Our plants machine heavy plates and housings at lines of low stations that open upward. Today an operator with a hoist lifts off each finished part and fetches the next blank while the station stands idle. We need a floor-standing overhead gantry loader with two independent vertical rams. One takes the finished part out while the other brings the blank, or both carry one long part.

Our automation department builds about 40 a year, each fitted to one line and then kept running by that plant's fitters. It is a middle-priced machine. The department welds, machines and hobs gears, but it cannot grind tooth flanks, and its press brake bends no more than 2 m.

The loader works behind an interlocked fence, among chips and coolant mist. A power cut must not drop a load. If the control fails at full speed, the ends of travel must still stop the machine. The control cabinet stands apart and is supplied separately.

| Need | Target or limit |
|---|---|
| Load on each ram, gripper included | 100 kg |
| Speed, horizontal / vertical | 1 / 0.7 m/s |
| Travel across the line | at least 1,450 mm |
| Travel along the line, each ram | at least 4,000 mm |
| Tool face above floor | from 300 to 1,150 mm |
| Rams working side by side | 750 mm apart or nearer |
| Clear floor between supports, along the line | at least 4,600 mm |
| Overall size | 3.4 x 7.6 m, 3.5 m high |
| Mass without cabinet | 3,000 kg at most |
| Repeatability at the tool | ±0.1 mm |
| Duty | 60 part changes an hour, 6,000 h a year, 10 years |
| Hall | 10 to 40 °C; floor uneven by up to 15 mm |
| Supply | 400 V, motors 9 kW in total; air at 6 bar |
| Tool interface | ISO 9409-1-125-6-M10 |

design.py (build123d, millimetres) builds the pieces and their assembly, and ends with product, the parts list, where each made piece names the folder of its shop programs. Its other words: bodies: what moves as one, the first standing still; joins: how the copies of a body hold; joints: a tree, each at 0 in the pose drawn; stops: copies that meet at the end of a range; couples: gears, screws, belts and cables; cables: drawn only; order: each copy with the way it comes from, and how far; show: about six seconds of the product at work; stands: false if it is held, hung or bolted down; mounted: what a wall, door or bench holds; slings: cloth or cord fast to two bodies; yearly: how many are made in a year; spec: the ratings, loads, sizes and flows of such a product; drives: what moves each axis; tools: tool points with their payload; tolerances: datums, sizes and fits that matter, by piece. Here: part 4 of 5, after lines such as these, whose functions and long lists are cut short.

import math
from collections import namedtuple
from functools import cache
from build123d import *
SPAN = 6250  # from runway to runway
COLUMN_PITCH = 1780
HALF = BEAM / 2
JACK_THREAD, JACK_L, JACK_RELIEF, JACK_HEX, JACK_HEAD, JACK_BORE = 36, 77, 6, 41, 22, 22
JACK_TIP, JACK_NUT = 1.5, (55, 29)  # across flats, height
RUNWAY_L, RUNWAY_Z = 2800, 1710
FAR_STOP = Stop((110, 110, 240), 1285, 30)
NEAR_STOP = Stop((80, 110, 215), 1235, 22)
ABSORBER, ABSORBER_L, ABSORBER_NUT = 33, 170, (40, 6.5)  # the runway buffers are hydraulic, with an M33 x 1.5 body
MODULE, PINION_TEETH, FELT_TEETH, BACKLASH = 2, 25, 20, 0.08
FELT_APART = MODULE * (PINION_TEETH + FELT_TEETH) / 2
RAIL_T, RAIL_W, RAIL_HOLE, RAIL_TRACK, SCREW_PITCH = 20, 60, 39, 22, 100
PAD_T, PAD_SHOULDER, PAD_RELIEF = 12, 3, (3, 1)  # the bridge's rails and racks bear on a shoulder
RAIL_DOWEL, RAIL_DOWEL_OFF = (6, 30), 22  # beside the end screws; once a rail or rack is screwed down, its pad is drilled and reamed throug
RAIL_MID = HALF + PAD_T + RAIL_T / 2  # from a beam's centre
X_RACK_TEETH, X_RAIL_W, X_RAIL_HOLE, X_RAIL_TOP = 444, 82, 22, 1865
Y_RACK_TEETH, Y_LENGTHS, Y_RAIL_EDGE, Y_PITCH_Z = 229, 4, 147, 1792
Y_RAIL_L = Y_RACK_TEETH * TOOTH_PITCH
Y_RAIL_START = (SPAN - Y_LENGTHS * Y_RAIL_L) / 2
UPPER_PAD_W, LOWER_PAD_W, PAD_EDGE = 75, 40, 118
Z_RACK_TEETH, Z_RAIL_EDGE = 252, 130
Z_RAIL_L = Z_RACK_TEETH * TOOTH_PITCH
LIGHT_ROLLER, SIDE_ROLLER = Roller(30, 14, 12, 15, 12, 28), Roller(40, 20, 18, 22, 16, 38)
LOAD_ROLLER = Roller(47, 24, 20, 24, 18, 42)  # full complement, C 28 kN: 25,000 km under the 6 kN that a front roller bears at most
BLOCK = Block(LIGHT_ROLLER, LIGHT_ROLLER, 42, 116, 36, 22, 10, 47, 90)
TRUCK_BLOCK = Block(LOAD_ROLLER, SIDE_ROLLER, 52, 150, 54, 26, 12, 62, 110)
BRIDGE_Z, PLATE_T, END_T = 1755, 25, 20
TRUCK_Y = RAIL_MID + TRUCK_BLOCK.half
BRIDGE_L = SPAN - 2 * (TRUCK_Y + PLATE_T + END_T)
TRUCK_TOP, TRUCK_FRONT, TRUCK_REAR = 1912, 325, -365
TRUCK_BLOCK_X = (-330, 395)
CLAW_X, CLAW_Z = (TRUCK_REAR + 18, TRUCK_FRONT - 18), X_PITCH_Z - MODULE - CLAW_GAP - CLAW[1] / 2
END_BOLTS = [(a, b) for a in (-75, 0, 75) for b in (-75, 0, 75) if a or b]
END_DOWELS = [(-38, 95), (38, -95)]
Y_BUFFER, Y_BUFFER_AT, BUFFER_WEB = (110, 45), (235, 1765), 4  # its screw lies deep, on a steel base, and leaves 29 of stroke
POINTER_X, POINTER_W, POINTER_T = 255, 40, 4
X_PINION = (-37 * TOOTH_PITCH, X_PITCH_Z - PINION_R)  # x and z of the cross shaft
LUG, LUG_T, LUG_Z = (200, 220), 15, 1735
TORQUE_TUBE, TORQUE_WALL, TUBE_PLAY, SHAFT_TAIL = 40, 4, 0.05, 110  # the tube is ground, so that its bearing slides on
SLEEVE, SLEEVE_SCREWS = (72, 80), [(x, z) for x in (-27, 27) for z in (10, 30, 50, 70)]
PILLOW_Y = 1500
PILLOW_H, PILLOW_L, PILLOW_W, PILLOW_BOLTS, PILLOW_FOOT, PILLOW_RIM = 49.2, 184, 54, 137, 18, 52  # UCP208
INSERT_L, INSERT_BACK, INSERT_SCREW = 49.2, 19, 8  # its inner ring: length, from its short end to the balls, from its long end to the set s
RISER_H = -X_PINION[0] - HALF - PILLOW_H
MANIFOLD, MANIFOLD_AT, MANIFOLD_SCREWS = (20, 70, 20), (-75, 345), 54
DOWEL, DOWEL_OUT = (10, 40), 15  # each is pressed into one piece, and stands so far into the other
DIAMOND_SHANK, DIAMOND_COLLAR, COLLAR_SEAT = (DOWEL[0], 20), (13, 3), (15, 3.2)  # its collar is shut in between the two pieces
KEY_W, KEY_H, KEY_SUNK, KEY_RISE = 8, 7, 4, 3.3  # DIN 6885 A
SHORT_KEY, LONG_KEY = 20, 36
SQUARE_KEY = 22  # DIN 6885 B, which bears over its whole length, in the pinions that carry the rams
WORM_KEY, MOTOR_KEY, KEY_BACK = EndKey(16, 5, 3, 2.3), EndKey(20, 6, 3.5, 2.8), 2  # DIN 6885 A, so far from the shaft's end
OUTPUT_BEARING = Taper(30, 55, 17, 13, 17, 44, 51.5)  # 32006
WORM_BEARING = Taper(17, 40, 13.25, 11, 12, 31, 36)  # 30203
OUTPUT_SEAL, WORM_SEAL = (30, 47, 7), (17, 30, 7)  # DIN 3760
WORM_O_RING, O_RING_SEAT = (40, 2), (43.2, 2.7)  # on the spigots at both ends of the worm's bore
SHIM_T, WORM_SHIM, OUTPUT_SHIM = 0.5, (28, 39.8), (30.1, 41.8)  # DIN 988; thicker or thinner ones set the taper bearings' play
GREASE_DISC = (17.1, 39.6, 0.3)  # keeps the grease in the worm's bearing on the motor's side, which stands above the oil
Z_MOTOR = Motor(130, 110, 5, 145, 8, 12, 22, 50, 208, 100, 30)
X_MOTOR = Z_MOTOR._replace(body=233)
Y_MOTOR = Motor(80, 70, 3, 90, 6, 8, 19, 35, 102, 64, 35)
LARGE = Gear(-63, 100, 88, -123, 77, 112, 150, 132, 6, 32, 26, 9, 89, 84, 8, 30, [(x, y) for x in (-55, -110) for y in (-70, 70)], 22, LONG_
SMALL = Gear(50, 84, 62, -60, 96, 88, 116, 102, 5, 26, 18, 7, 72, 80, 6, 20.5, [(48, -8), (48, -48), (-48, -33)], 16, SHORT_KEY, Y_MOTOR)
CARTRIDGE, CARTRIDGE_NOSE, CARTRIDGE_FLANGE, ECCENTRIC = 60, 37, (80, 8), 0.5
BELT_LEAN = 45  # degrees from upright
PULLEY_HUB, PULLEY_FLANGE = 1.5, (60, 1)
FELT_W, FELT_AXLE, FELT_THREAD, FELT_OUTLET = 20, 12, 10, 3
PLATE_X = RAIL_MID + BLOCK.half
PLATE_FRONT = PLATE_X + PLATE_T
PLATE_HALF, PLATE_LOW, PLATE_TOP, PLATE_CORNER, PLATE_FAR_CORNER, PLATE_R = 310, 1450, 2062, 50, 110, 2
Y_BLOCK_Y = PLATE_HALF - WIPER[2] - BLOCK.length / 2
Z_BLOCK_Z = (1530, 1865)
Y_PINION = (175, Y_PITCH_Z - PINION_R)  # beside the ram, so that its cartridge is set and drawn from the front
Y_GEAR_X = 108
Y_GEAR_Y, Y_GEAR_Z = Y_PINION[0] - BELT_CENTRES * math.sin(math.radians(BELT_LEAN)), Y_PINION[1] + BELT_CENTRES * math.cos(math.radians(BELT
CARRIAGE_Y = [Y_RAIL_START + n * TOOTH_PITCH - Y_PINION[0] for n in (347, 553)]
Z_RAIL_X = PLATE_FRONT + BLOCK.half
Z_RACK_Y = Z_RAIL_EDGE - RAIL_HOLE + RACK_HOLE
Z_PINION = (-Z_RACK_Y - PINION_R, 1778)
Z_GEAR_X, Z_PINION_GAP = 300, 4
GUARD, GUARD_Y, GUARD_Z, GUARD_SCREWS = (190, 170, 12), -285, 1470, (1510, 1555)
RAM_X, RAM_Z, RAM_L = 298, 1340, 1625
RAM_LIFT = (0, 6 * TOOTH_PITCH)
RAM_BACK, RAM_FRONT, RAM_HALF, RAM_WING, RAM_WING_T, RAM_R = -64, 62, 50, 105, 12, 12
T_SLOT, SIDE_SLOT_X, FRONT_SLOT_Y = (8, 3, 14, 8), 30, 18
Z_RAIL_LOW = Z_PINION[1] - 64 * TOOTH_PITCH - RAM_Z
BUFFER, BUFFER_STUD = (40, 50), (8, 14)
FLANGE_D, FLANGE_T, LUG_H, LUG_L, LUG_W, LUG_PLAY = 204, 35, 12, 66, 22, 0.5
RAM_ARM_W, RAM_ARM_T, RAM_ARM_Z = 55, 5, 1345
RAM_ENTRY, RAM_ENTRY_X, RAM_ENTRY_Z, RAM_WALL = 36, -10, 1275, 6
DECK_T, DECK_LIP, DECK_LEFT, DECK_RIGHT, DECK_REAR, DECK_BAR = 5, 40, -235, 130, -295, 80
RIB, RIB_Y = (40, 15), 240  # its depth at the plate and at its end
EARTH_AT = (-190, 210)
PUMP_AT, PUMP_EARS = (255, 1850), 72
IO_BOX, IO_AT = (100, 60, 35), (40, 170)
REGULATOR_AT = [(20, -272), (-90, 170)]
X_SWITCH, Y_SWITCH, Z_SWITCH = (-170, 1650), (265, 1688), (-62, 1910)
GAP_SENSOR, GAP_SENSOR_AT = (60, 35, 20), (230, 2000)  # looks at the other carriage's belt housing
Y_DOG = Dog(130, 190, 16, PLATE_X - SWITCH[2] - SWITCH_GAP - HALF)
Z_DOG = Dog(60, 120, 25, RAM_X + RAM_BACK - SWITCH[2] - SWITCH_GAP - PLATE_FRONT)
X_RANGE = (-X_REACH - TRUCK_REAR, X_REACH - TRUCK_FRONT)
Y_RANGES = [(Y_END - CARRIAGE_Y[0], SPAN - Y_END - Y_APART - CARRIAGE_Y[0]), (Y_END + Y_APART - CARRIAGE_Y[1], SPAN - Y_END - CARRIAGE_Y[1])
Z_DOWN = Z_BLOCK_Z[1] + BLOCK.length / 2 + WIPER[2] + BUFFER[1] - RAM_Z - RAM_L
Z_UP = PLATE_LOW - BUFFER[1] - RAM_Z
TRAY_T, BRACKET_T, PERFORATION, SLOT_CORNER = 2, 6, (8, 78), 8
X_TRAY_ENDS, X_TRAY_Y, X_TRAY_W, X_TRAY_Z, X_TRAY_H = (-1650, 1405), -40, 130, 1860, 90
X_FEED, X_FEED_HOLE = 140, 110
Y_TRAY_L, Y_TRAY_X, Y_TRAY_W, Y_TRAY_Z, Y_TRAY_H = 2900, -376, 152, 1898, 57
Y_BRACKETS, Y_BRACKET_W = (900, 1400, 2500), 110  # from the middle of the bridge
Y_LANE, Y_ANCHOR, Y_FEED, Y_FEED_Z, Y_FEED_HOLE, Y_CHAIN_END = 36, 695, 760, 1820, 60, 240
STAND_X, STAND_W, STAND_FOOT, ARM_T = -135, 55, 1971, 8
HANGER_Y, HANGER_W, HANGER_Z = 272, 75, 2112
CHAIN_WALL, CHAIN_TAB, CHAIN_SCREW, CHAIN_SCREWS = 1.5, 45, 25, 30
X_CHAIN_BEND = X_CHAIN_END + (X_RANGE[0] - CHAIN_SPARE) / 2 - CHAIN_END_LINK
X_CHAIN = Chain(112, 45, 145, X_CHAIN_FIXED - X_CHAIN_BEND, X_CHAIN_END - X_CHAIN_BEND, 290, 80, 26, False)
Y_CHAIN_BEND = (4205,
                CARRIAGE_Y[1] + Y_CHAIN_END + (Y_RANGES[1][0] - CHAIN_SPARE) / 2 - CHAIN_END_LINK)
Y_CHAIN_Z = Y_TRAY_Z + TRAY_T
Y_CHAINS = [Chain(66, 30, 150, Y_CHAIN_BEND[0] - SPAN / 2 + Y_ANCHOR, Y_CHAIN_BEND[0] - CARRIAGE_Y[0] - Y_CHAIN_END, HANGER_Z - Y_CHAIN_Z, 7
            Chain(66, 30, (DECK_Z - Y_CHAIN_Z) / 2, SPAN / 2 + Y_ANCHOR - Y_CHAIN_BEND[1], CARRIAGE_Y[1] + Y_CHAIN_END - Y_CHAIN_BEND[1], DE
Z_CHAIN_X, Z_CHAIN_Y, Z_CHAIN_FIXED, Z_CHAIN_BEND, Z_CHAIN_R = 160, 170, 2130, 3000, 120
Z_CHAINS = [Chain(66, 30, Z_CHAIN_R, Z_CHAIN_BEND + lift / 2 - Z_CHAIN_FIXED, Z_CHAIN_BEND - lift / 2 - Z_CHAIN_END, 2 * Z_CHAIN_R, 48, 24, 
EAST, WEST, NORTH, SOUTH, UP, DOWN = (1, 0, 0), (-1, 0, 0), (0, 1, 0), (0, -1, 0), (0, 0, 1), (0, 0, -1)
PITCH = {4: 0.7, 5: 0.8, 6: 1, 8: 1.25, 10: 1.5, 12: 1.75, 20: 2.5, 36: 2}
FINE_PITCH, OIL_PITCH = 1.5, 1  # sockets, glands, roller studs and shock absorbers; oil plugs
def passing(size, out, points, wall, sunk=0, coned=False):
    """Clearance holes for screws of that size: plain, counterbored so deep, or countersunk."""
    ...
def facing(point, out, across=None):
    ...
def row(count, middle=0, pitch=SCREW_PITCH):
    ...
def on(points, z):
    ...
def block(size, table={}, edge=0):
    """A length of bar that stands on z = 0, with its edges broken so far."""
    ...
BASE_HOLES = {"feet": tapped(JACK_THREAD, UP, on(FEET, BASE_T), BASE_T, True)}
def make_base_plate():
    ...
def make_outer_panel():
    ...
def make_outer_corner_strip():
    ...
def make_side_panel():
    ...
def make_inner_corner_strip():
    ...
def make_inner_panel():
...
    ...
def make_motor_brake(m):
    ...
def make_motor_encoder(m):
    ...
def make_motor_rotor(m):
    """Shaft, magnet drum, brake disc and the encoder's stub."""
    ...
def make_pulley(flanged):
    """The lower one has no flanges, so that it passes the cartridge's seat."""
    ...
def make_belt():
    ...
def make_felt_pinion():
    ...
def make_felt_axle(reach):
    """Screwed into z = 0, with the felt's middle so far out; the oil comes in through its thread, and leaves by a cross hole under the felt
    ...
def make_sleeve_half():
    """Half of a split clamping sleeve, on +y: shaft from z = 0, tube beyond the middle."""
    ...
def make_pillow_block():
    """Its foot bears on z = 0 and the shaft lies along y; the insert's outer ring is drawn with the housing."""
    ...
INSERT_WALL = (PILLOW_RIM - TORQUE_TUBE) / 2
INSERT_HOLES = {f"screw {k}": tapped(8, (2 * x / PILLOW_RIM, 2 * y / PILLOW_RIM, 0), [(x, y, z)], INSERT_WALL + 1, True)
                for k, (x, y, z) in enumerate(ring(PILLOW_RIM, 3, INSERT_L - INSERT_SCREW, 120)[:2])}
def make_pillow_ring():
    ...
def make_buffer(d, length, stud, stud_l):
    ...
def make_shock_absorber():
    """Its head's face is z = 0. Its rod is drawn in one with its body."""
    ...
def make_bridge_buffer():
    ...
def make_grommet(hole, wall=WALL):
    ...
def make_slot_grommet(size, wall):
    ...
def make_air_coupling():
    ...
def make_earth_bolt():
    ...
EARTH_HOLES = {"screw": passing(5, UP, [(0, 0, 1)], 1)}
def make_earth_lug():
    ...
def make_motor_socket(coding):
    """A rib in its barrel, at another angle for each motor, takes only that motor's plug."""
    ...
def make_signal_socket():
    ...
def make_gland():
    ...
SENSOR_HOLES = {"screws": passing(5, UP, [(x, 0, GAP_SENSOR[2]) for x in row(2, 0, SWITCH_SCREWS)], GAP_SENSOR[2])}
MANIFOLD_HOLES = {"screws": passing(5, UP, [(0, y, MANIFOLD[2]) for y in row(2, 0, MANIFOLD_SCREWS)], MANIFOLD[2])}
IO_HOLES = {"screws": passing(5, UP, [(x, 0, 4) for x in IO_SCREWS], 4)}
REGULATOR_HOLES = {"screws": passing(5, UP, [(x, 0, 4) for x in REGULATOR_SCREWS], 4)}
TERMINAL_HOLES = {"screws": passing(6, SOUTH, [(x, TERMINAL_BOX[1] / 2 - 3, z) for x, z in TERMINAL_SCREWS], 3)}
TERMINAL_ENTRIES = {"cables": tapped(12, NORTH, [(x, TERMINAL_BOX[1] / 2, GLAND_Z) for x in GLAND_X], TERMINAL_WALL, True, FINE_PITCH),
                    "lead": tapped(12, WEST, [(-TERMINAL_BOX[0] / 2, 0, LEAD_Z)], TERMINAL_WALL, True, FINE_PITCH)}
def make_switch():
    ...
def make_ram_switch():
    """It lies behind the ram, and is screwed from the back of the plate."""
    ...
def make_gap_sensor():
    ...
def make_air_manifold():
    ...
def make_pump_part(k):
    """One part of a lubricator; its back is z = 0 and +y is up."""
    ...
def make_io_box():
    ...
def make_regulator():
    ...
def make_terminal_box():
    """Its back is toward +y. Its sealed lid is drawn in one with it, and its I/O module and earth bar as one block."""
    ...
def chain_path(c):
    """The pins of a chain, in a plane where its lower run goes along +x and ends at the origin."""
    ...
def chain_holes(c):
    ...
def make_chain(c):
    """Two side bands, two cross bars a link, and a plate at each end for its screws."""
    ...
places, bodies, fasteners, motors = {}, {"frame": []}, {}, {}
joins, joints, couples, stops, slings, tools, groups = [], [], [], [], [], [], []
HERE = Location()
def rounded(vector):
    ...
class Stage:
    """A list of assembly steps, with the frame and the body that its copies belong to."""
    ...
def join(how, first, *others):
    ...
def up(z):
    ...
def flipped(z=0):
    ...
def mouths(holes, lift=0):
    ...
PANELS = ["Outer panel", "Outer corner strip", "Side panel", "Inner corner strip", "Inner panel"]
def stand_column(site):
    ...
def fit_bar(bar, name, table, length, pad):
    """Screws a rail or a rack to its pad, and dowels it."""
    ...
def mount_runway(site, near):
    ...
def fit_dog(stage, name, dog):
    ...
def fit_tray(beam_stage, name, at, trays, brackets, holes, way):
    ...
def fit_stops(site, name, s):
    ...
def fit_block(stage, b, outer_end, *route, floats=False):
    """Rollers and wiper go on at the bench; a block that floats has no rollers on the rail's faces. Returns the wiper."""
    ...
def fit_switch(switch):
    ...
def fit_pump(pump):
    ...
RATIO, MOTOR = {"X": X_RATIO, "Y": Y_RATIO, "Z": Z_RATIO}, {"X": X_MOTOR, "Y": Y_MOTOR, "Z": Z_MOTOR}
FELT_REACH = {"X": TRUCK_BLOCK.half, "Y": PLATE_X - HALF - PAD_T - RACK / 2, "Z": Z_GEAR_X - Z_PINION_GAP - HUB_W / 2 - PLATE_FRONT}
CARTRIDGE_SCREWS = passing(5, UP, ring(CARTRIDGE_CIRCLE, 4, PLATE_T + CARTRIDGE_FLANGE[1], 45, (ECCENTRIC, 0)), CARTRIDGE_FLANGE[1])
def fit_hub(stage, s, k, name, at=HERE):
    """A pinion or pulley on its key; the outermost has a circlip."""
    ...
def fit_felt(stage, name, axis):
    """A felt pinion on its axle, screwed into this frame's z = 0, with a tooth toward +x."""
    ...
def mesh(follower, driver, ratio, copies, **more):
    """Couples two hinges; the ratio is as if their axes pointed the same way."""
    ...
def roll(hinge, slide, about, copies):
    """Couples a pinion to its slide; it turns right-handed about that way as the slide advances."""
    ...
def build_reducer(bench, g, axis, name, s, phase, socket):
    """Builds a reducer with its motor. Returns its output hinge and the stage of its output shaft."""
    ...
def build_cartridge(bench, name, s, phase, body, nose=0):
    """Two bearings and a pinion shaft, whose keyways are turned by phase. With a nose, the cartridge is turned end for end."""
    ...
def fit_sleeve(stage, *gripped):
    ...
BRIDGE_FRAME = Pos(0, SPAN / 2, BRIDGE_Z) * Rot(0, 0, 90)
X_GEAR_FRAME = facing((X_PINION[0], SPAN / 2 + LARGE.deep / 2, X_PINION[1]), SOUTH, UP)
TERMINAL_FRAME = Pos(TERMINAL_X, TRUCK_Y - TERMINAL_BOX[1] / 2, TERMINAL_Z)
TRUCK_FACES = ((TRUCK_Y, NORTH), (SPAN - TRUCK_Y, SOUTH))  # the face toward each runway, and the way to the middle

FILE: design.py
def build_bridge(bridge):
    """Returns the racks, the two end buffers and the two trucks."""
    tube_stage = bridge.at(BRIDGE_FRAME)
    tube = tube_stage.put("Bridge beam")
    for s in (-1, 1):
        join("weld", tube, bridge.put("Bridge end plate", facing((0, (SPAN + s * (BRIDGE_L + END_T) + END_T) / 2, BRIDGE_Z), SOUTH, EAST), (0, s, 0), 30))
    join("weld", tube, bridge.put("Drive lug", X_GEAR_FRAME * up(-LUG_T), WEST, 30))
    faces, middles = [tube_stage.at(facing((0, -HALF, 0), SOUTH, (s, 0, 0))) for s in (1, -1)], row(Y_LENGTHS, pitch=Y_RAIL_L)
    upper, lower = [[face.put(name, Pos(x, PAD_EDGE - width / 2), UP, 30) for x in middles]
                    for face, name, width in zip(faces, ("Upper pad", "Lower pad"), (UPPER_PAD_W, LOWER_PAD_W))]
    join("weld", tube, *upper, *lower)
    for face, pads in zip(faces, (upper, lower)):
        for x, pad in zip(middles, pads):
            fit_bar(face.at(Pos(x, Y_RAIL_EDGE, PAD_T)), "Bridge rail", Y_RAIL_HOLES, 20, pad)
    racks = [fit_bar(tube_stage.at(facing((x + Y_RAIL_L / 2, -HALF - PAD_T, Y_PITCH_Z - BRIDGE_Z), SOUTH, WEST)), "Bridge rack", Y_RACK_HOLES, 25, pad)
             for x, pad in zip(middles, upper)]
    for x in Y_DOGS:
        fit_dog(tube_stage.at(facing((x, -HALF, Y_SWITCH[1] - BRIDGE_Z), SOUTH, EAST)), "Bridge dog", Y_DOG)
    join("snap", tube, *tube_stage.put_all("Small grommet", mouths(BRIDGE_HOLES["feeds"]), NORTH, 20), tube_stage.put("Large grommet", *mouths(BRIDGE_HOLES["entry"]), UP, 20))
    trucks, buffers = [], []
    for k, (y, inward) in enumerate(TRUCK_FACES):
        truck = bridge.at(facing((0, y + PLATE_T * (1 - k), BRIDGE_Z), SOUTH, EAST))
        outer = truck.at(facing((0, 0, PLATE_T * (1 - k)), DOWN if k else UP, EAST))  # its face toward the runway
        flip = (1, -1)[k]
        trucks.append(truck.put("Truck", HERE, DOWN if k else UP, 30))
        join("press", trucks[-1], *outer.put_all("Dowel", [Pos(a, flip * b, -PLATE_T - DOWEL_OUT) for a, b in END_DOWELS], UP, 45))
        outer.screw(passing(12, UP, on(END_BOLTS, 0), PLATE_T), 45)
        for x in CLAW_X:
            claw = outer.at(Pos(x, flip * (CLAW_Z - BRIDGE_Z), 0))
            claw.put("Claw", HERE, UP, 20)
            claw.screw(passing(10, DOWN, [(0, y, -PLATE_T) for y in CLAW_SCREWS], PLATE_T), 40)
        for x, end in zip(TRUCK_BLOCK_X, (-1, 1)):
            fit_block(bridge.at(Pos(x, y - flip * TRUCK_BLOCK.half, X_RAIL_TOP) * Rot(0, 0, 180 * k)), TRUCK_BLOCK, flip * end, SOUTH, floats=k)
        buffer = bridge.at(facing((Y_BUFFER_AT[0], y + flip * PLATE_T, Y_BUFFER_AT[1]), inward))
        buffers.append(buffer.put("Bridge buffer", HERE, UP, 20))
        buffer.screw(passing(12, UP, [(0, 0, Y_BUFFER[1])], Y_BUFFER[1], sunk=Y_BUFFER[1] - BUFFER_WEB), 25)
        pointer = bridge.at(Pos(POINTER_X, y + flip * PLATE_T / 2, TRUCK_TOP) * Rot(0, 0, 180 * k))
        pointer.put("Squaring pointer", HERE, UP, 20)
        pointer.screw(POINTER_HOLES["truck"], 16)
    fit_switch(bridge.at(facing((X_SWITCH[0], TRUCK_Y, X_SWITCH[1]), SOUTH, EAST)))
    fit_pump(tube_stage.at(facing((X_PUMP_AT[0], HALF, X_PUMP_AT[1]), NORTH, UP)))
    box = bridge.at(TERMINAL_FRAME)
    bench = box.aside()
    bench.put("Terminal box")
    for holes in TERMINAL_ENTRIES.values():
        bench.put_all("Cable gland", mouths(holes), holes.out, 15)
    box.fit(bench, "terminal box", SOUTH, 20)
    box.screw(TERMINAL_HOLES["screws"], 12)
    manifold = bridge.at(Pos(*MANIFOLD_AT, BRIDGE_Z + HALF))
    manifold.put("Air manifold", HERE, UP, 20)
    manifold.screw(MANIFOLD_HOLES["screws"], 30)
    return racks, buffers, trucks


def fit_x_drive(bridge, felts, racks):
    """The pinions slide into mesh from inside; the torque tubes go in between them and the reducer."""
    gear = bridge.aside(X_GEAR_FRAME)
    hinge, _ = build_reducer(gear, LARGE, "X", "X", X_OUTPUT, 0, NORTH)
    bridge.fit(gear, "X drive", SOUTH, 100)
    bridge.at(X_GEAR_FRAME * up(-LUG_T)).screw(LUG_HOLES["reducer"], 30)
    for (y, inward), phase, (felt_hinge, felt), rack in zip(TRUCK_FACES, (-90, 90), felts, racks):
        seat = bridge.at(facing((X_PINION[0], y, X_PINION[1]), inward, EAST))
        bench = seat.aside()
        spindle, stub = build_cartridge(bench, "X pinion shaft", X_PINION_SHAFT, phase, "X output", CARTRIDGE_NOSE)
        pinion = fit_hub(spindle, X_PINION_SHAFT, 0, "Pinion")
        seat.fit(bench, "cartridge", UP, 110)
        seat.screw(CARTRIDGE_SCREWS, 20, clear=PLATE_T + 5, then=(-400, 0, 0))
        mesh(felt_hinge, hinge, -PINION_TEETH / FELT_TEETH, [felt, pinion])
        if phase < 0:
            roll(hinge, "X", SOUTH, [pinion, rack])
        start, pillow_at = TORQUE_TUBE_Y - TRUCK_Y, SPAN / 2 - PILLOW_Y - TRUCK_Y
        foot = seat.at(facing((-HALF - X_PINION[0], 0, pillow_at), WEST, NORTH))
        foot.put("Bearing riser", HERE, UP, 60)
        bench = seat.aside(body="X output")
        tube = bench.put("Torque tube", up(start))
        insert = bench.at(up(pillow_at - INSERT_BACK))
        bench.step([insert.copy("Pillow block ring"), foot.copy("Pillow block", up(RISER_H))], DOWN, pillow_at)
        for holes in INSERT_HOLES.values():
            insert.screw(holes, round(INSERT_WALL), "Set screw", -TUBE_PLAY / 2, 8)
        seat.fit(bench, "torque tube", WEST, 60)
        bolts = passing(10, UP, [(x, y, RISER_H + PILLOW_FOOT) for x, y, _ in RISER_HOLES["bolts"].points], PILLOW_FOOT)
        foot.put_all("Washer M10", mouths(bolts), UP, 10)
        foot.screw(bolts, 90, lift=WASHER[10][2])
        fit_sleeve(seat.at(up(start - 1 - SLEEVE[1] / 2), "X output"), stub, tube)
        fit_sleeve(seat.at(flipped(start + TORQUE_TUBE_L + 1 + SLEEVE[1] / 2), "X output"), motors["X"]["shaft"], tube)


# ---------------------------------------------------------------- carriages and rams
def build_ram(ram):
    """Returns the rack and a top buffer."""
    profile = ram.put("Ram profile")
    wing = RAM_BACK + RAM_WING_T
    for s in (-1, 1):
        bar = ram.at(facing((wing, s * Z_RAIL_EDGE, Z_RAIL_LOW + Z_RAIL_L / 2), EAST, (0, 0, -s)))
        bar.put("Ram rail", HERE, UP, 30)
        if s > 0:
            bar.screw(Z_RAIL_HOLES["ram"], 25)
    bar = ram.at(facing((wing + RAIL_T, -Z_RACK_Y, Z_RAIL_LOW), EAST, UP))
    rack = bar.put("Ram rack", HERE, UP, 30)
    bar.screw(Z_RACK_HOLES["ram"], 45)
    for z in Z_DOGS:
        fit_dog(ram.at(facing((RAM_BACK, Z_SWITCH[0], z), WEST, UP)), "Ram dog", Z_DOG)
    join("snap", profile, ram.put("Ram grommet", *mouths(RAM_HOLES["entry"]), NORTH, 20))
    ram.put("Air coupling", *mouths(RAM_HOLES["air"]), NORTH, 20)
    ram.put("Signal socket", *mouths(RAM_HOLES["signals"]), NORTH, 20)
    for x, y, _ in RAM_ARM_HOLES["ram"].points:
        ram.put("Slot nut", facing((y, RAM_HALF - T_SLOT[1], RAM_ARM_Z + x), NORTH, UP), UP, RAM_L - RAM_ARM_Z + 30)
    arm = ram.at(facing((0, 0, RAM_ARM_Z), NORTH, UP))
    arm.put("Ram chain bracket", HERE, UP, 20)
    arm.screw(RAM_ARM_HOLES["ram"], 12)
    top = ram.at(up(RAM_L))
    top.put("Top plate", HERE, UP, 20)
    top.screw(TOP_HOLES["ram"], 30)
    return rack, top.put_all("Buffer", mouths(TOP_HOLES["buffers"]), DOWN, 20)[0]


def fit_tool_flange(ram):
    """Returns its buffer and the adapter."""
    flange = ram.aside()
    join("press", flange.put("Tool flange"), flange.put("Dowel", *mouths(FLANGE_HOLES["dowel"], DOWEL_OUT - DOWEL[1]), DOWN, 30))
    buffer = flange.put("Buffer", *mouths(FLANGE_HOLES["buffer"]), UP, 20)
    ram.fit(flange, "flange", DOWN, 50)
    ram.screw(FLANGE_HOLES["ram"], 40)
    tool = ram.at(up(-FLANGE_T - ADAPTER_H))
    adapter = tool.put("Tool adapter", HERE, DOWN, 20)
    tool.screw(ADAPTER_HOLES["flange"], 60)
    return buffer, adapter


def fit_y_drive(carriage, name, rack):
    """With the belt slack, the cartridge comes out at the front with pulley and pinion, and the reducer at the back."""
    seat = carriage.at(facing((PLATE_X, *Y_PINION), EAST, NORTH))
    bench = seat.aside()
    spindle, _ = build_cartridge(bench, "Y pinion shaft", Y_PINION_SHAFT, 90, f"{name} pinion")
    lower, pinion = fit_hub(spindle, Y_PINION_SHAFT, 1, "Plain pulley"), fit_hub(spindle, Y_PINION_SHAFT, 0, "Pinion")
    seat.fit(bench, "cartridge", UP, 110)
    seat.screw(CARTRIDGE_SCREWS, 20)
    hinge = seat.turns(spindle.body)
    roll(hinge, name, EAST, [pinion, rack])
    felt_hinge, felt = fit_felt(carriage.at(facing((PLATE_X, Y_PINION[0], Y_PINION[1] - FELT_APART), WEST, UP)), f"{name} felt", "Y")
    mesh(felt_hinge, hinge, -PINION_TEETH / FELT_TEETH, [felt, pinion])
    gear = carriage.aside(facing((Y_GEAR_X, Y_GEAR_Y, Y_GEAR_Z), WEST, SOUTH))
    output, arbor = build_reducer(gear, SMALL, "Y", name, Y_OUTPUT, 90, WEST)
    gear.put("Belt housing", up(-BELT_HOUSING_L), DOWN, 90)
    upper = fit_hub(arbor, Y_OUTPUT, 1, "Flanged pulley", flipped(HUB_W))
    carriage.fit(gear, "Y drive", WEST, 40)
    # The belt is endless: it lies round the upper pulley as the reducer goes on, and is then led over the lower one
    belt = seat.lay("Belt", Rot(0, 0, 90 + BELT_LEAN) * up(Y_PINION_SHAFT.keys[1][0] + PULLEY_HUB / 2))
    couples.append({"follows": output["name"], "drive": hinge["name"], "between": [upper, lower], "belt": belt})
    plate, slots = carriage.at(PLATE_FRAME), passing(8, UP, on(Y_GEAR_SLOTS, PLATE_T), PLATE_T)
    plate.put_all("Washer M8", mouths(slots), UP, 10)
    plate.screw(slots, 120, lift=WASHER[8][2])


def fit_locating_pins(stage, out, dowel, diamond):
    """A round dowel fixes the place, and a diamond pin the angle; its lands stand square to the line between the two."""
    return [stage.put("Dowel", facing(dowel, out) * up(DOWEL_OUT - DOWEL[1]), out, 30),
            stage.put("Diamond pin", facing(diamond, out, Vector(diamond) - Vector(dowel)) * up(-COLLAR_SEAT[1]), out, 30)]


def fit_z_drive(carriage, name, rack):
    """With the ram let down on its buffers, four screws from the front free the whole drive."""
    carriage.put("Roller guard", facing((PLATE_FRONT, GUARD_Y, GUARD_Z), SOUTH, EAST), EAST, 30)
    carriage.at(PLATE_FRAME).screw(PLATE_HOLES["guard"], 30)
    toward = Vector(0, *Z_PINION) - Vector(0, *Z_FELT)
    felt_hinge, felt = fit_felt(carriage.at(facing((PLATE_FRONT, *Z_FELT), EAST, toward)), f"{name} felt", "Z")
    drive, cheek = carriage.aside(), facing((PLATE_FRONT, *CHEEK_AT), EAST, NORTH)
    hinge, arbor = build_reducer(drive.at(facing((Z_GEAR_X, *Z_PINION), EAST, NORTH)), LARGE, "Z", name, Z_OUTPUT, 0, NORTH)
    pinion = fit_hub(arbor, Z_OUTPUT, 1, "Pinion")
    spacer = drive.aside(cheek)
    join("press", spacer.put("Cheek"), *[pin for side in CHEEK_PINS.values() for pin in fit_locating_pins(spacer, *side)])
    drive.fit(spacer, "cheek", WEST, 40)
    drive.at(cheek).screw(CHEEK_HOLES["reducer"], 90)
    carriage.fit(drive, "Z drive", EAST, 120)
    carriage.at(cheek).screw(CHEEK_HOLES["plate"], 90)
    roll(hinge, name, EAST, [pinion, rack])
    mesh(felt_hinge, hinge, -PINION_TEETH / FELT_TEETH, [felt, pinion])


def fit_deck(carriage, k):
    top = carriage.at(up(PLATE_TOP))
    bench = top.aside()
    sheet = bench.put(("First deck", "Second deck")[k])
    join("weld", sheet, bench.put("Chain post", facing((Z_CHAIN_X + Z_CHAINS[k].thick / 2, Z_CHAIN_Y, DECK_T), EAST, NORTH), UP, 20))
    join("weld", sheet, bench.put("Deck rib", facing((0, RIB_Y + DECK_T / 2, 0), SOUTH, EAST), DOWN, 20))
    if not k:
        join("weld", sheet, bench.put("Chain hanger", Pos(0, HANGER_Y, DECK_T) * Rot(0, 0, 90), UP, 20))
    for name, at, holes in (("IO box", IO_AT, IO_HOLES), ("Air regulator", REGULATOR_AT[k], REGULATOR_HOLES)):
        unit = bench.at(Pos(*at, DECK_T))
        unit.put(name, HERE, UP, 20)
        unit.screw(holes["screws"], 10)
    earth = bench.at(Pos(*EARTH_AT, DECK_T))
    earth.put("Earth lug", HERE, UP, 20)
    earth.screw(EARTH_HOLES["screw"], 8)
    top.fit(bench, "deck", UP, 400)
    top.screw(deck_holes(k)["plate"], 16)


PLATE_FRAME = facing((PLATE_X, 0, BRIDGE_Z), EAST, NORTH)


def mount_carriage(bridge, k, racks):
    """A carriage is built on the bench with its ram, offered to the rails from the front, and held by its four Y blocks."""
    y_name, z_name = f"Y{k + 1}", f"Z{k + 1}"
    site = bridge.at(Pos(0, CARRIAGE_Y[k], 0), f"carriage {k + 1}")
    carriage = site.aside()
    plate = carriage.put("Carriage plate", PLATE_FRAME)
    side = (-1, 1)[k]
    fit_switch(carriage.at(facing((PLATE_X, side * Y_SWITCH[0], Y_SWITCH[1]), WEST, NORTH)))
    carriage.put("Ram switch", facing((PLATE_FRONT, *Z_SWITCH), EAST, NORTH), EAST, 20)
    carriage.at(PLATE_FRAME).screw(PLATE_HOLES["ram switch"], 35)
    if not k:
        sensor = carriage.at(facing((PLATE_X, *GAP_SENSOR_AT), WEST, NORTH))
        sensor.put("Gap sensor", HERE, UP, 20)
        sensor.screw(SENSOR_HOLES["screws"], 30)
    else:
        striker = carriage.at(facing((PLATE_FRONT, *STRIKER_AT), EAST, NORTH))
        striker.put("Striker", HERE, UP, 20)
        striker.screw(STRIKER_HOLES["plate"], 70)
    fit_y_drive(carriage, y_name, racks[int((CARRIAGE_Y[k] + Y_PINION[0] - Y_RAIL_START) / Y_RAIL_L)])
    fit_deck(carriage, k)
    wipers = [fit_block(carriage.at(facing((Z_RAIL_X, s * Z_RAIL_EDGE, z), (0, s, 0), (0, 0, -s))), BLOCK, -s * end, SOUTH) for z, end in zip(Z_BLOCK_Z, (-1, 1)) for s in (-1, 1)]
    ram = carriage.at(Pos(RAM_X, 0, RAM_Z + RAM_LIFT[k]), f"ram {k + 1}")
    bench = ram.aside()
    rack, top_buffer = build_ram(bench)
    ram.fit(bench, "ram", UP, 800)
    low_buffer, adapter = fit_tool_flange(ram)
    fit_z_drive(carriage, z_name, rack)
    fit_pump(carriage.at(facing((PLATE_FRONT, *PUMP_AT), EAST, NORTH)))
    front = plate if k else carriage.at(PLATE_FRAME).put_all("Buffer", mouths(PLATE_HOLES["buffer"]), EAST, 20)[1]
    site.fit(carriage, "carriage", EAST, 700)
    for s in (-1, 1):
        for end in (-1, 1):
            fit_block(site.at(facing((RAIL_MID, end * Y_BLOCK_Y, BRIDGE_Z + s * Y_RAIL_EDGE), (0, 0, s), (0, -s, 0))), BLOCK, -s * end, UP, 25, (-s * end * 200, 0, 0))
    stops.append({"joint": z_name, "at": Z_DOWN - RAM_LIFT[k], "between": [top_buffer, wipers[2]]})
    stops.append({"joint": z_name, "at": Z_UP - RAM_LIFT[k], "between": [low_buffer, plate]})
    tools.append({"on": adapter, "at": ram.point(0, 0, -FLANGE_T - ADAPTER_H), "payload_kg": PAYLOAD})
    return plate, front


# ---------------------------------------------------------------- cable chains
X_CHAIN_FRAME = facing((X_CHAIN_BEND, X_TRAY_Y, X_CHAIN_Z + X_CHAIN.thick / 2), NORTH, WEST)
Y_CHAIN_FRAMES = [facing((Y_LANES[k], Y_CHAIN_BEND[k], Y_CHAIN_Z + Y_CHAINS[k].thick / 2), (s, 0, 0), (0, s, 0)) for k, s in enumerate((1, -1))]
Z_CHAIN_FRAMES = [facing((Z_CHAIN_X, y + Z_CHAIN_Y, Z_CHAIN_BEND + lift / 2), NORTH, UP) for y, lift in zip(CARRIAGE_Y, RAM_LIFT)]


def lay_chain(stage, name, c, carried):
    """In a tray its fixed end has nuts; every other end is screwed into tapped plate."""
    slings.append([stage.lay(name, HERE, "threaded"), stage.body, carried])
    holes = chain_holes(c)
    stage.screw(holes["fixed"], 8 if c.fixed_inside else 10, "Button screw")
    stage.at(body=carried).screw(holes["moving"], 8, "Button screw")
    if not c.fixed_inside:
        stage.put_all("Nut M5", [at * flipped() for at in mouths(holes["fixed"], -CHAIN_WALL - TRAY_T)], SOUTH, 10)


# ---------------------------------------------------------------- the whole
PAYLOAD = 100
floor = Stage("frame")
sides = [floor, floor.at(Pos(0, SPAN, 0) * Rot(0, 0, 180))]
anchored = [copy for side in sides for x in (-COLUMN_PITCH / 2, COLUMN_PITCH / 2) for copy in stand_column(side.at(Pos(x, 0, 0)))]
x_racks = [mount_runway(side, side is floor) for side in sides]

bench = floor.aside(body="bridge")
y_racks, y_buffers, trucks = build_bridge(bench)
x_felts = [fit_felt(bench.at(facing((X_PINION[0], y, X_PINION[1] - FELT_APART), (0, -inward[1], 0), UP)), f"X felt {k + 1}", "X") for k, (y, inward) in enumerate(TRUCK_FACES)]
floor.fit(bench, "bridge", EAST, RUNWAY_L / 2 + 450)  # rolled on from the ends of the rails
x_buffers = [fit_stops(sides[0], "Near end stop", NEAR_STOP), fit_stops(sides[1], "End stop", FAR_STOP)[::-1]]
bridge = floor.at(body="bridge")
fit_x_drive(bridge, x_felts, x_racks)
plates, facing_each_other = zip(*[mount_carriage(bridge, k, y_racks) for k in (0, 1)])
for turn in (180, 0):
    s = -1 if turn else 1
    fit_tray(bridge.at(BRIDGE_FRAME), "Bridge tray", Pos(0, -Y_TRAY_X, Y_TRAY_Z - BRIDGE_Z) * Rot(0, 0, turn), (Y_TRAY, Y_EXTENSION), [s * y for y in Y_BRACKETS], Y_BRACKET_HOLES, NORTH)
bench = bridge.aside(Pos(STAND_X, 0, TRUCK_TOP))
join("weld", bench.put("Chain arm"), bench.put("Chain stand", Pos(0, X_TRAY_Y, STAND_FOOT - TRUCK_TOP), UP, 20))
bridge.fit(bench, "chain stand", UP, 80)
bridge.at(Pos(STAND_X, 0, TRUCK_TOP)).screw(CHAIN_ARM_HOLES["truck"], 20)
lay_chain(floor.at(X_CHAIN_FRAME), "Runway chain", X_CHAIN, "bridge")
for k, which in enumerate(("First", "Second")):
    lay_chain(bridge.at(Y_CHAIN_FRAMES[k]), f"{which} bridge chain", Y_CHAINS[k], f"carriage {k + 1}")
    lay_chain(floor.at(Z_CHAIN_FRAMES[k], f"carriage {k + 1}"), f"{which} ram chain", Z_CHAINS[k], f"ram {k + 1}")

# The ranges run from buffer to buffer. If switch and controller both fail, the buffers take the loaded axis at full speed:
# X 750 J, two thirds of it on one side at most; Y 135 J, and 270 J between the carriages, or 309 J if their drives keep pushing; Z 140 J
slides = [{"name": "X", "type": "slide", "on": "frame", "moves": "bridge", "at": [0, RAIL_MID, X_RAIL_TOP], "axis": list(EAST), "range": list(X_RANGE)}]
stops += [{"joint": "X", "at": end, "between": [truck, buffer]} for truck, pair in zip(trucks, x_buffers) for end, buffer in zip(X_RANGE, pair)]
for k, (y, lift) in enumerate(zip(CARRIAGE_Y, RAM_LIFT)):
    slides.append({"name": f"Y{k + 1}", "type": "slide", "on": "bridge", "moves": f"carriage {k + 1}", "at": [RAIL_MID, y, BRIDGE_Z], "axis": list(NORTH),
                   "range": list(Y_RANGES[k]), "after": {f"Y{2 - k}": Y_RANGES[1 - k][1 - k]}})
    slides.append({"name": f"Z{k + 1}", "type": "slide", "on": f"carriage {k + 1}", "moves": f"ram {k + 1}", "at": [Z_RAIL_X, y, sum(Z_BLOCK_Z) / 2], "axis": list(UP),
                   "range": [Z_DOWN - lift, Z_UP - lift]})
    stops.append({"joint": f"Y{k + 1}", "at": Y_RANGES[k][k], "between": [plates[k], y_buffers[k]]})
    stops.append({"joint": f"Y{k + 1}", "at": Y_RANGES[k][1 - k], "between": list(facing_each_other)})


def each(name, piece):
    return [at * piece for at in places[name]]


if __name__ == "__main__":
    assembly = Compound(children=[
        *each("Foot pad", make_foot_pad()),  # Foot pad
        *each("Base plate", make_base_plate()),  # Base plate
        *each("Outer panel", make_outer_panel()),  # Outer panel
        *each("Outer corner strip", make_outer_corner_strip()),  # Outer corner strip
        *each("Side panel", make_side_panel()),  # Side panel
        *each("Inner corner strip", make_inner_corner_strip()),  # Inner corner strip
        *each("Inner panel", make_inner_panel()),  # Inner panel
        *each("Diaphragm", make_diaphragm()),  # Diaphragm
        *each("Column shaft", make_column_shaft()),  # Column shaft
        *each("Head plate", make_head_plate()),  # Head plate
        *each("Gusset", make_gusset()),  # Gusset
        *each("Levelling screw", make_levelling_screw()),  # Levelling screw

        *each("Lock nut", make_nut(JACK_THREAD)),  # Lock nut
        *each("Washer M20", make_ring(*WASHER[20])),  # Washer M20
        *each("Nut M20", make_nut(20)),  # Nut M20
        *each("Near runway", make_near_runway()),  # Near runway
        *each("Runway pad", make_runway_pad()),  # Runway pad
        *each("Guide rack", make_guide_rack()),  # Guide rack
        *each("Seat plate", make_seat_plate()),  # Seat plate
        *each("Seat block", make_seat_block()),  # Seat block
        *each("Connector plate", make_connector_plate()),  # Connector plate
        *each("X socket", make_motor_socket(0)),  # X socket
        *each("Z1 socket", make_motor_socket(1)),  # Z1 socket
        *each("Z2 socket", make_motor_socket(2)),  # Z2 socket
        *each("Y1 socket", make_motor_socket(3)),  # Y1 socket
        *each("Y2 socket", make_motor_socket(4)),  # Y2 socket
        *each("Signal socket", make_signal_socket()),  # Signal socket
        *each("Earth bolt", make_earth_bolt()),  # Earth bolt
        *each("Air coupling", make_air_coupling()),  # Air coupling
        *each("Large grommet", make_grommet(X_FEED_HOLE)),  # Large grommet
        *each("Runway dog", make_runway_dog()),  # Runway dog
        *each("Runway tray bracket", make_runway_tray_bracket()),  # Runway tray bracket
        *each("Runway tray", make_runway_tray()),  # Runway tray
        *each("Runway tray grommet", make_slot_grommet(X_TRAY.slot, TRAY_T)),  # Runway tray grommet
        *each("Runway tray extension", make_runway_tray_extension()),  # Runway tray extension
        *each("End cap", make_end_cap()),  # End cap
        *each("Far runway", make_far_runway()),  # Far runway
        *each("Bridge beam", make_bridge_beam()),  # Bridge beam
        *each("Bridge end plate", make_bridge_end_plate()),  # Bridge end plate
        *each("Drive lug", make_drive_lug()),  # Drive lug
        *each("Upper pad", make_upper_pad()),  # Upper pad
        *each("Bridge rail", make_bridge_rail()),  # Bridge rail
        *each("Lower pad", make_lower_pad()),  # Lower pad
        *each("Bridge rack", make_bridge_rack()),  # Bridge rack
        *each("Bridge dog", make_bridge_dog()),  # Bridge dog
        *each("Small grommet", make_grommet(Y_FEED_HOLE)),  # Small grommet
        *each("Truck", make_truck()),  # Truck
        *each("Dowel", make_dowel(*DOWEL)),  # Dowel
        *each("Rail dowel", make_dowel(*RAIL_DOWEL)),  # Rail dowel
        *each("Diamond pin", make_diamond_pin()),  # Diamond pin
        *each("Claw", make_claw()),  # Claw
        *each("Truck block", make_truck_block()),  # Truck block
        *each("Track roller 47", make_track_roller(LOAD_ROLLER)),  # Track roller 47
        *each("Nut M20x1.5", make_nut(20)),  # Nut M20x1.5
        *each("Track roller 40", make_track_roller(SIDE_ROLLER)),  # Track roller 40
        *each("Nut M18x1.5", make_nut(18)),  # Nut M18x1.5
        *each("Wiper", make_wiper()),  # Wiper
        *each("Bridge buffer", make_bridge_buffer()),  # Bridge buffer
        *each("Squaring pointer", make_squaring_pointer()),  # Squaring pointer
        *each("Wiper felt", make_wiper_felt()),  # Wiper felt
        *each("Wide wiper felt", make_wide_wiper_felt()),  # Wide wiper felt
        *each("Limit switch", make_switch()),  # Limit switch
        *each("Pump cap", make_pump_part(0)),  # Pump cap
        *each("Pump reservoir", make_pump_part(1)),  # Pump reservoir
        *each("Pump drive", make_pump_part(2)),  # Pump drive
        *each("Pump distributor", make_pump_part(3)),  # Pump distributor
        *each("Pump outlet", make_pump_part(4)),  # Pump outlet
        *each("Terminal box", make_terminal_box()),  # Terminal box
        *each("Cable gland", make_gland()),  # Cable gland
        *each("Air manifold", make_air_manifold()),  # Air manifold
        *each("X felt axle", make_felt_axle(FELT_REACH["X"])),  # X felt axle
        *each("Felt pinion", make_felt_pinion()),  # Felt pinion
        *each("End stop", make_end_stop()),  # End stop
        *each("Near end stop", make_near_end_stop()),  # Near end stop
        *each("Runway buffer", make_shock_absorber()),  # Runway buffer
        *each("Buffer nut", make_ring(ABSORBER, *ABSORBER_NUT)),  # Buffer nut
        *each("Large housing", make_large_housing()),  # Large housing
        *each("Output seal", make_seal(*OUTPUT_SEAL)),  # Output seal
        *each("Output cup", make_cup(OUTPUT_BEARING)),  # Output cup
        *each("Worm cup", make_cup(WORM_BEARING)),  # Worm cup
        *each("Worm shim", make_ring(*WORM_SHIM, SHIM_T)),  # Worm shim
        *each("Worm O-ring", make_o_ring(*WORM_O_RING)),  # Worm O-ring
        *each("Worm cap", make_worm_cap()),  # Worm cap
        *each("X worm", make_worm(LARGE)),  # X worm
        *each("Worm cone", make_cone(WORM_BEARING)),  # Worm cone
        *each("X output shaft", make_x_output_shaft()),  # X output shaft
        *each("Long key", make_key(LONG_KEY)),  # Long key
        *each("X worm wheel", make_wheel(LARGE)),  # X worm wheel
        *each("Output shim", make_ring(*OUTPUT_SHIM, SHIM_T)),  # Output shim
        *each("Output cone", make_cone(OUTPUT_BEARING)),  # Output cone
        *each("Large cover", make_large_cover()),  # Large cover
        *each("Large O-ring", make_o_ring(cover_groove(LARGE)[0], O_RING_CORD)),  # Large O-ring
        *each("Oil plug", make_set_screw(10, 8)),  # Oil plug
        *each("Breather", make_breather()),  # Breather
        *each("Grease disc", make_ring(*GREASE_DISC)),  # Grease disc
        *each("Worm key", make_end_key(WORM_KEY)),  # Worm key
        *each("Motor key", make_end_key(MOTOR_KEY)),  # Motor key
        *each("Large lantern", make_large_lantern()),  # Large lantern
        *each("Worm seal", make_seal(*WORM_SEAL)),  # Worm seal
        *each("X motor case", make_motor_case(X_MOTOR)),  # X motor case
        *each("X motor stator", make_motor_stator(X_MOTOR)),  # X motor stator
        *each("X motor brake", make_motor_brake(X_MOTOR)),  # X motor brake
        *each("X motor encoder", make_motor_encoder(X_MOTOR)),  # X motor encoder
        *each("X motor rotor", make_motor_rotor(X_MOTOR)),  # X motor rotor
        *each("Large coupling", make_coupling(Z_MOTOR)),  # Large coupling
        *each("Inspection plug", make_plug()),  # Inspection plug
        *each("Cartridge", make_cartridge()),  # Cartridge
        *each("Bearing outer ring", make_ball_outer_ring()),  # Bearing outer ring
        *each("Bearing inner ring", make_ball_inner_ring()),  # Bearing inner ring
        *each("X pinion shaft", make_x_pinion_shaft()),  # X pinion shaft
        *each("Circlip", make_circlip()),  # Circlip
        *each("Key", make_key(SHORT_KEY)),  # Key
        *each("Pinion", make_pinion()),  # Pinion
        *each("Bearing riser", make_bearing_riser()),  # Bearing riser
        *each("Torque tube", make_torque_tube()),  # Torque tube
        *each("Pillow block ring", make_pillow_ring()),  # Pillow block ring
        *each("Pillow block", make_pillow_block()),  # Pillow block
        *each("Washer M10", make_ring(*WASHER[10])),  # Washer M10
        *each("Sleeve half", make_sleeve_half()),  # Sleeve half
        *each("Carriage plate", make_carriage_plate()),  # Carriage plate
        *each("Ram switch", make_ram_switch()),  # Ram switch
        *each("Gap sensor", make_gap_sensor()),  # Gap sensor
        *each("Y pinion shaft", make_y_pinion_shaft()),  # Y pinion shaft
        *each("Plain pulley", make_pulley(False)),  # Plain pulley
        *each("Y felt axle", make_felt_axle(FELT_REACH["Y"])),  # Y felt axle
        *each("Small housing", make_small_housing()),  # Small housing
        *each("Y worm", make_worm(SMALL)),  # Y worm
        *each("Y output shaft", make_y_output_shaft()),  # Y output shaft
        *each("Y worm wheel", make_wheel(SMALL)),  # Y worm wheel
        *each("Small cover", make_small_cover()),  # Small cover
        *each("Small O-ring", make_o_ring(cover_groove(SMALL)[0], O_RING_CORD)),  # Small O-ring
        *each("Small lantern", make_small_lantern()),  # Small lantern
        *each("Y motor case", make_motor_case(Y_MOTOR)),  # Y motor case
        *each("Y motor stator", make_motor_stator(Y_MOTOR)),  # Y motor stator
        *each("Y motor brake", make_motor_brake(Y_MOTOR)),  # Y motor brake
        *each("Y motor encoder", make_motor_encoder(Y_MOTOR)),  # Y motor encoder
        *each("Y motor rotor", make_motor_rotor(Y_MOTOR)),  # Y motor rotor
        *each("Small coupling", make_coupling(Y_MOTOR)),  # Small coupling
        *each("Belt housing", make_belt_housing()),  # Belt housing
        *each("Flanged pulley", make_pulley(True)),  # Flanged pulley
        *each("Belt", make_belt()),  # Belt
        *each("Washer M8", make_ring(*WASHER[8])),  # Washer M8
        *each("First deck", make_first_deck()),  # First deck
        *each("Chain post", make_chain_post()),  # Chain post
        *each("Deck rib", make_deck_rib()),  # Deck rib
        *each("Chain hanger", make_chain_hanger()),  # Chain hanger
        *each("IO box", make_io_box()),  # IO box
        *each("Air regulator", make_regulator()),  # Air regulator
        *each("Earth lug", make_earth_lug()),  # Earth lug
        *each("Roller block", make_roller_block()),  # Roller block
        *each("Track roller 30", make_track_roller(LIGHT_ROLLER)),  # Track roller 30
        *each("Nut M12x1.5", make_nut(12)),  # Nut M12x1.5
        *each("Ram profile", make_ram_profile()),  # Ram profile
        *each("Ram rail", make_ram_rail()),  # Ram rail
        *each("Ram rack", make_ram_rack()),  # Ram rack
        *each("Ram dog", make_ram_dog()),  # Ram dog
        *each("Ram grommet", make_grommet(RAM_ENTRY, RAM_WALL)),  # Ram grommet
        *each("Slot nut", make_slot_nut()),  # Slot nut
        *each("Ram chain bracket", make_ram_chain_bracket()),  # Ram chain bracket
        *each("Top plate", make_top_plate()),  # Top plate
        *each("Buffer", make_buffer(*BUFFER, *BUFFER_STUD)),  # Buffer
        *each("Tool flange", make_tool_flange()),  # Tool flange
        *each("Tool adapter", make_tool_adapter()),  # Tool adapter
        *each("Roller guard", make_roller_guard()),  # Roller guard
        *each("Z felt axle", make_felt_axle(FELT_REACH["Z"])),  # Z felt axle
        *each("Z worm", make_worm(LARGE)),  # Z worm
        *each("Z output shaft", make_z_output_shaft()),  # Z output shaft
        *each("Square key", block((SQUARE_KEY, KEY_W, KEY_H))),  # Square key
        *each("Z worm wheel", make_wheel(LARGE)),  # Z worm wheel
        *each("Z motor case", make_motor_case(Z_MOTOR)),  # Z motor case
        *each("Z motor stator", make_motor_stator(Z_MOTOR)),  # Z motor stator
        *each("Z motor brake", make_motor_brake(Z_MOTOR)),  # Z motor brake
        *each("Z motor encoder", make_motor_encoder(Z_MOTOR)),  # Z motor encoder
        *each("Z motor rotor", make_motor_rotor(Z_MOTOR)),  # Z motor rotor
        *each("Cheek", make_cheek()),  # Cheek
        *each("Striker", make_striker()),  # Striker
        *each("Second deck", make_second_deck()),  # Second deck
        *each("Bridge tray bracket", make_bridge_tray_bracket()),  # Bridge tray bracket
        *each("Bridge tray", make_bridge_tray()),  # Bridge tray
        *each("Bridge tray grommet", make_slot_grommet(Y_TRAY.slot, TRAY_T)),  # Bridge tray grommet
        *each("Bridge tray extension", make_bridge_tray_extension()),  # Bridge tray extension
        *each("Chain arm", make_chain_arm()),  # Chain arm
        *each("Chain stand", make_chain_stand()),  # Chain stand
        *each("Runway chain", make_chain(X_CHAIN)),  # Runway chain
        *each("Nut M5", make_nut(5)),  # Nut M5
        *each("First bridge chain", make_chain(Y_CHAINS[0])),  # First bridge chain
        *each("First ram chain", make_chain(Z_CHAINS[0])),  # First ram chain
        *each("Second bridge chain", make_chain(Y_CHAINS[1])),  # Second bridge chain
        *each("Second ram chain", make_chain(Z_CHAINS[1])),  # Second ram chain
        *each("Button screw M4x10", make_button_screw(4, 10)),  # Button screw M4x10
        *each("Button screw M4x16", make_button_screw(4, 16)),  # Button screw M4x16
        *each("Button screw M5x8", make_button_screw(5, 8)),  # Button screw M5x8
        *each("Button screw M5x10", make_button_screw(5, 10)),  # Button screw M5x10
        *each("Countersunk screw M5x12", make_countersunk_screw(5, 12)),  # Countersunk screw M5x12
        *each("Countersunk screw M5x16", make_countersunk_screw(5, 16)),  # Countersunk screw M5x16
        *each("Countersunk screw M5x20", make_countersunk_screw(5, 20)),  # Countersunk screw M5x20
        *each("Countersunk screw M6x20", make_countersunk_screw(6, 20)),  # Countersunk screw M6x20
        *each("Countersunk screw M8x30", make_countersunk_screw(8, 30)),  # Countersunk screw M8x30
        *each("Screw M4x12", make_screw(4, 12)),  # Screw M4x12
        *each("Screw M4x16", make_screw(4, 16)),  # Screw M4x16
        *each("Screw M5x8", make_screw(5, 8)),  # Screw M5x8
        *each("Screw M5x10", make_screw(5, 10)),  # Screw M5x10
        *each("Screw M5x16", make_screw(5, 16)),  # Screw M5x16
        *each("Screw M5x20", make_screw(5, 20)),  # Screw M5x20
        *each("Screw M5x30", make_screw(5, 30)),  # Screw M5x30
        *each("Screw M5x35", make_screw(5, 35)),  # Screw M5x35
        *each("Screw M6x12", make_screw(6, 12)),  # Screw M6x12
        *each("Screw M6x16", make_screw(6, 16)),  # Screw M6x16
        *each("Screw M6x20", make_screw(6, 20)),  # Screw M6x20
        *each("Screw M6x25", make_screw(6, 25)),  # Screw M6x25
        *each("Screw M6x30", make_screw(6, 30)),  # Screw M6x30
        *each("Screw M6x45", make_screw(6, 45)),  # Screw M6x45
        *each("Screw M6x70", make_screw(6, 70)),  # Screw M6x70
        *each("Screw M8x16", make_screw(8, 16)),  # Screw M8x16
        *each("Screw M8x20", make_screw(8, 20)),  # Screw M8x20
        *each("Screw M8x25", make_screw(8, 25)),  # Screw M8x25
        *each("Screw M8x30", make_screw(8, 30)),  # Screw M8x30
        *each("Screw M8x40", make_screw(8, 40)),  # Screw M8x40
        *each("Screw M8x90", make_screw(8, 90)),  # Screw M8x90
        *each("Screw M8x120", make_screw(8, 120)),  # Screw M8x120
        *each("Screw M10x30", make_screw(10, 30)),  # Screw M10x30
        *each("Screw M10x40", make_screw(10, 40)),  # Screw M10x40
        *each("Screw M10x50", make_screw(10, 50)),  # Screw M10x50
        *each("Screw M10x60", make_screw(10, 60)),  # Screw M10x60
        *each("Screw M10x70", make_screw(10, 70)),  # Screw M10x70
        *each("Screw M10x90", make_screw(10, 90)),  # Screw M10x90
        *each("Screw M12x25", make_screw(12, 25)),  # Screw M12x25
        *each("Screw M12x45", make_screw(12, 45)),  # Screw M12x45
        *each("Screw M12x90", make_screw(12, 90)),  # Screw M12x90
        *each("Screw M12x110", make_screw(12, 110)),  # Screw M12x110
        *each("Set screw M8x6", make_set_screw(8, 6)),  # Set screw M8x6
        *each("Stud M20x90", make_rod(20, 90)),  # Stud M20x90
        *each("Stud M20x180", make_rod(20, 180)),  # Stud M20x180
    ])

# ================================================================ the product
WHITE, RED, BLACK = "#dfe3dc paint", "#b3121c paint", "#141414 paint"
S235, S355, C45, FREE_CUTTING, ALLOY = "mild steel S235", "structural steel S355", "steel C45", "free-cutting steel 11SMnPb30", "alloy steel 42CrMo4"
CASE_STEEL, ALUMINIUM, EXTRUDED, ACETAL = "case-hardening steel 16MnCr5", "aluminium 6061-T6", "aluminium 6063-T6", "acetal (POM)"
FELT = "felt"
MADE = [
    (S235, WHITE, ["Base plate", *PANELS, "Diaphragm", "Head plate", "Gusset", "Seat plate", "Runway pad", "Upper pad", "Lower pad", "Bridge end plate", "Drive lug", "Truck", "Bridge dog"]),
    (S355, WHITE, ["Column shaft", "Near runway", "Far runway", "Bridge beam"]),
    (S235, BLACK, ["End cap", "Connector plate", "Runway tray", "Runway tray extension", "Bridge tray", "Bridge tray extension", "Runway tray bracket", "Bridge tray bracket",
                   "Squaring pointer", "Chain arm", "Chain stand", "First deck", "Second deck", "Deck rib", "Chain hanger", "Chain post", "Ram chain bracket"]),
    (S235, "blackened steel", ["Seat block", "Runway dog", "Ram dog", "Truck block", "Claw"]),
    (S355, "bright steel", ["Torque tube"]),
    (FREE_CUTTING, "blackened steel", ["Foot pad", "Cartridge"]),
    (C45, "zinc steel", ["Levelling screw"]),
    (C45, "bright steel", ["Guide rack", "Bridge rail", "Bridge rack", "Ram rail", "Ram rack"]),
    (ALLOY, "bright steel", ["X output shaft", "Y output shaft", "Z output shaft", "X pinion shaft", "Y pinion shaft"]),
    (CASE_STEEL, "bright steel", ["Pinion"]),
    (ALUMINIUM, RED, ["Carriage plate", "Roller guard", "Roller block", "Large cover", "Small cover", "Belt housing", "Striker"]),
    (ALUMINIUM, BLACK, ["End stop", "Near end stop", "Tool flange"]),
    (ALUMINIUM, "aluminium", ["Large housing", "Small housing", "Large lantern", "Small lantern", "Worm cap", "Cheek", "Bearing riser", "Top plate", "Tool adapter"]),
    (EXTRUDED, "aluminium", ["Ram profile"]),
    (ACETAL, "black plastic", ["Wiper"]),
    (FELT, "grey felt", ["Wiper felt", "Wide wiper felt"])]
STEEL, BEARING_STEEL, RUBBER = (C45, "bright steel"), ("bearing steel 100Cr6", "bright steel"), ("rubber NBR", "black rubber")
PLASTIC, POLYURETHANE, DARK_METAL, BRASS = ("PA6", "black plastic"), ("TPU", "black rubber"), (ALUMINIUM, BLACK), ("brass C360", "nickel")


def bought(what, stuff, grams, **more):
    return {"bought": what, "material": stuff[0], "finish": stuff[1], "grams": grams, **more}


def thread(d, top, low, male=True, pitch=None):
    return {"threads": [{"male": male, "d": d, "pitch": pitch or PITCH[d], "from": [0, 0, top], "to": [0, 0, low]}]}


def threads_of(*rows):
    return {"threads": [{"male": False, "d": h.d, "pitch": h.pitch, "from": rounded(p), "to": rounded(Vector(p) - Vector(h.out) * h.depth)} for h in rows for p in h.points]}


def motor_pieces(axis, rating, brake, grams):
    what = f"AC servo motor 400 V {rating}, with 24 V holding brake of {brake} N m, thermistor and multi-turn absolute encoder"
    stuffs = {"case": DARK_METAL, "stator": ("copper", "copper"), "brake": STEEL, "encoder": PLASTIC, "rotor": STEEL}
    return {f"{axis} motor {part}": bought(what, stuff, g) for (part, stuff), g in zip(stuffs.items(), grams)}


def worm_pieces(axis, g, grams):
    what = f"worm reducer set, centres {abs(g.worm)}, ratio {RATIO[axis]}, hardened worm and bronze wheel"
    return {f"{axis} worm": bought(what, (CASE_STEEL, "bright steel"), grams[0]), f"{axis} worm wheel": bought(what, ("phosphor bronze", "bronze"), grams[1])}


def felt_axle(axis, grams):
    return bought(FELT_UNIT, STEEL, grams, **thread(8, 0, -FELT_THREAD))


def track_roller(r, kind, grams):
    what = f"stud-type track roller {r.d} x {r.tread}, {kind}, with eccentric collar and a hexagon recess in each end, M{r.stud} x 1.5"
    return {f"Track roller {r.d}": bought(what, BEARING_STEEL, grams, **thread(r.stud, 1 - r.wall, -stud_length(r), pitch=FINE_PITCH))}


CHAIN_KG_PER_M = {X_CHAIN.wide: 1.3, Y_CHAINS[0].wide: 0.65}


def chain(c):
    pins = chain_path(c)
    grams = round(CHAIN_KG_PER_M[c.wide] * sum((b - a).length for a, b in zip(pins, pins[1:])), -1)
    return bought(f"cable chain {c.wide} x {c.thick}, bend radius {c.radius:.0f}, with opening bars, swivelling end brackets and strain-relief combs", PLASTIC, grams, flexible=True)


FELT_UNIT = "felt lubricating pinion, module 2, 20 teeth, on its axle"
LUBRICATOR = "automatic lubricator 24 V 5 W, 250 ml, with distributor for eight lines"
SENSOR = "inductive proximity sensor 24 V 0.5 W, range 5 mm"
PANEL_THREAD, OIL_THREAD = thread(20, 0, -12, pitch=FINE_PITCH), thread(10, 0, -8, pitch=OIL_PITCH)
JAW_COUPLING = "backlash-free jaw coupling 38 x 50, 21 N m, 42 N m peak, keyed clamping hubs 17 and "
PILLOW = "cast pillow block with insert bearing, shaft 40, 49.2 high, bolts 137 apart"
pieces = {name: {"folder": name.lower().replace(" ", "_"), "material": material, "finish": finish} for material, finish, names in MADE for name in names}
pieces["Levelling screw"].update(thread(JACK_THREAD, JACK_L, 0))
pieces["Seat plate"].update(threads_of(SEAT_HOLES["studs"]))
pieces["Base plate"].update(threads_of(BASE_HOLES["feet"]))
pieces.update({name: {"bought": what} for name, what in fasteners.items()})
pieces.update({
    "Nut M5": {"bought": "ISO4032 M5"}, "Nut M12x1.5": {"bought": "ISO4032 M12x1.5"}, "Nut M20": {"bought": "ISO4032 M20"},
    "Washer M8": {"bought": "ISO7089 M8"}, "Washer M20": {"bought": "ISO7089 M20"}, "Dowel": {"bought": "ISO2338 10x40"}, "Rail dowel": {"bought": "ISO2338 6x30"},
    "Diamond pin": bought("shouldered diamond locating pin, hardened and ground, shank 10 m6 x 20, collar 13 x 3, head 9.97 x 15 with two lands of 3", BEARING_STEEL, 22),
    "Nut M20x1.5": bought("hexagon nut ISO 8673 M20 x 1.5", (C45, "zinc steel"), 64, **thread(20, NUT[20][1], 0, False, FINE_PITCH)),
    "Nut M18x1.5": bought("hexagon nut ISO 8673 M18 x 1.5", (C45, "zinc steel"), 46, **thread(18, NUT[18][1], 0, False, FINE_PITCH)),
    "Washer M10": bought("heavy washer DIN 7349, 10.5 x 25 x 4", (C45, "zinc steel"), 13),
    "Worm shim": bought("shim ring DIN 988, 28 x 40 x 0.5", STEEL, 2.5), "Output shim": bought("shim ring DIN 988, 30 x 42 x 0.5", STEEL, 2.6),
    "Lock nut": bought("hexagon nut DIN 934 M36 x 2", (C45, "zinc steel"), 365, **thread(JACK_THREAD, JACK_NUT[1], 0, False)),
    "Slot nut": bought("T-slot nut, slot 8, M6", (C45, "zinc steel"), 9, **threads_of(SLOT_NUT_HOLES["screw"])),
    "Key": bought("parallel key DIN6885 A 8 x 7 x 20, steel C45", STEEL, 8), "Long key": bought("parallel key DIN6885 A 8 x 7 x 36, steel C45", STEEL, 15),
    "Square key": bought("parallel key DIN6885 B 8 x 7 x 22, steel C45", STEEL, 9.7),
    "Worm key": bought("parallel key DIN6885 A 5 x 5 x 16, steel C45", STEEL, 2.9), "Motor key": bought("parallel key DIN6885 A 6 x 6 x 20, steel C45", STEEL, 5.3),
    "Grease disc": bought("grease retaining ring for a taper roller bearing of bore 17", (C45, "zinc steel"), 2.4),
    "Circlip": bought("shaft circlip DIN 471 25 x 1.2, groove 23.9 x 1.3", ("spring steel", "blackened spring steel"), 1.9, flexible=True),
    "Bearing outer ring": {"bought": "BEARING 6205"}, "Bearing inner ring": {"bought": "BEARING 6205"},
    "Output cup": bought("taper roller bearing 32006, 30 x 55 x 17", BEARING_STEEL, 56), "Output cone": bought("taper roller bearing 32006, 30 x 55 x 17", BEARING_STEEL, 114),
    "Worm cup": bought("taper roller bearing 30203, 17 x 40 x 13.25", BEARING_STEEL, 30), "Worm cone": bought("taper roller bearing 30203, 17 x 40 x 13.25", BEARING_STEEL, 50),
    "Output seal": bought("rotary shaft seal 30 x 47 x 7, type A, nbr", RUBBER, 16), "Worm seal": bought("rotary shaft seal 17 x 30 x 7, type A, nbr", RUBBER, 7),
    "Large O-ring": {"bought": "ORING 107x3"}, "Small O-ring": {"bought": "ORING 83x3"}, "Worm O-ring": {"bought": "ORING 40x2"},
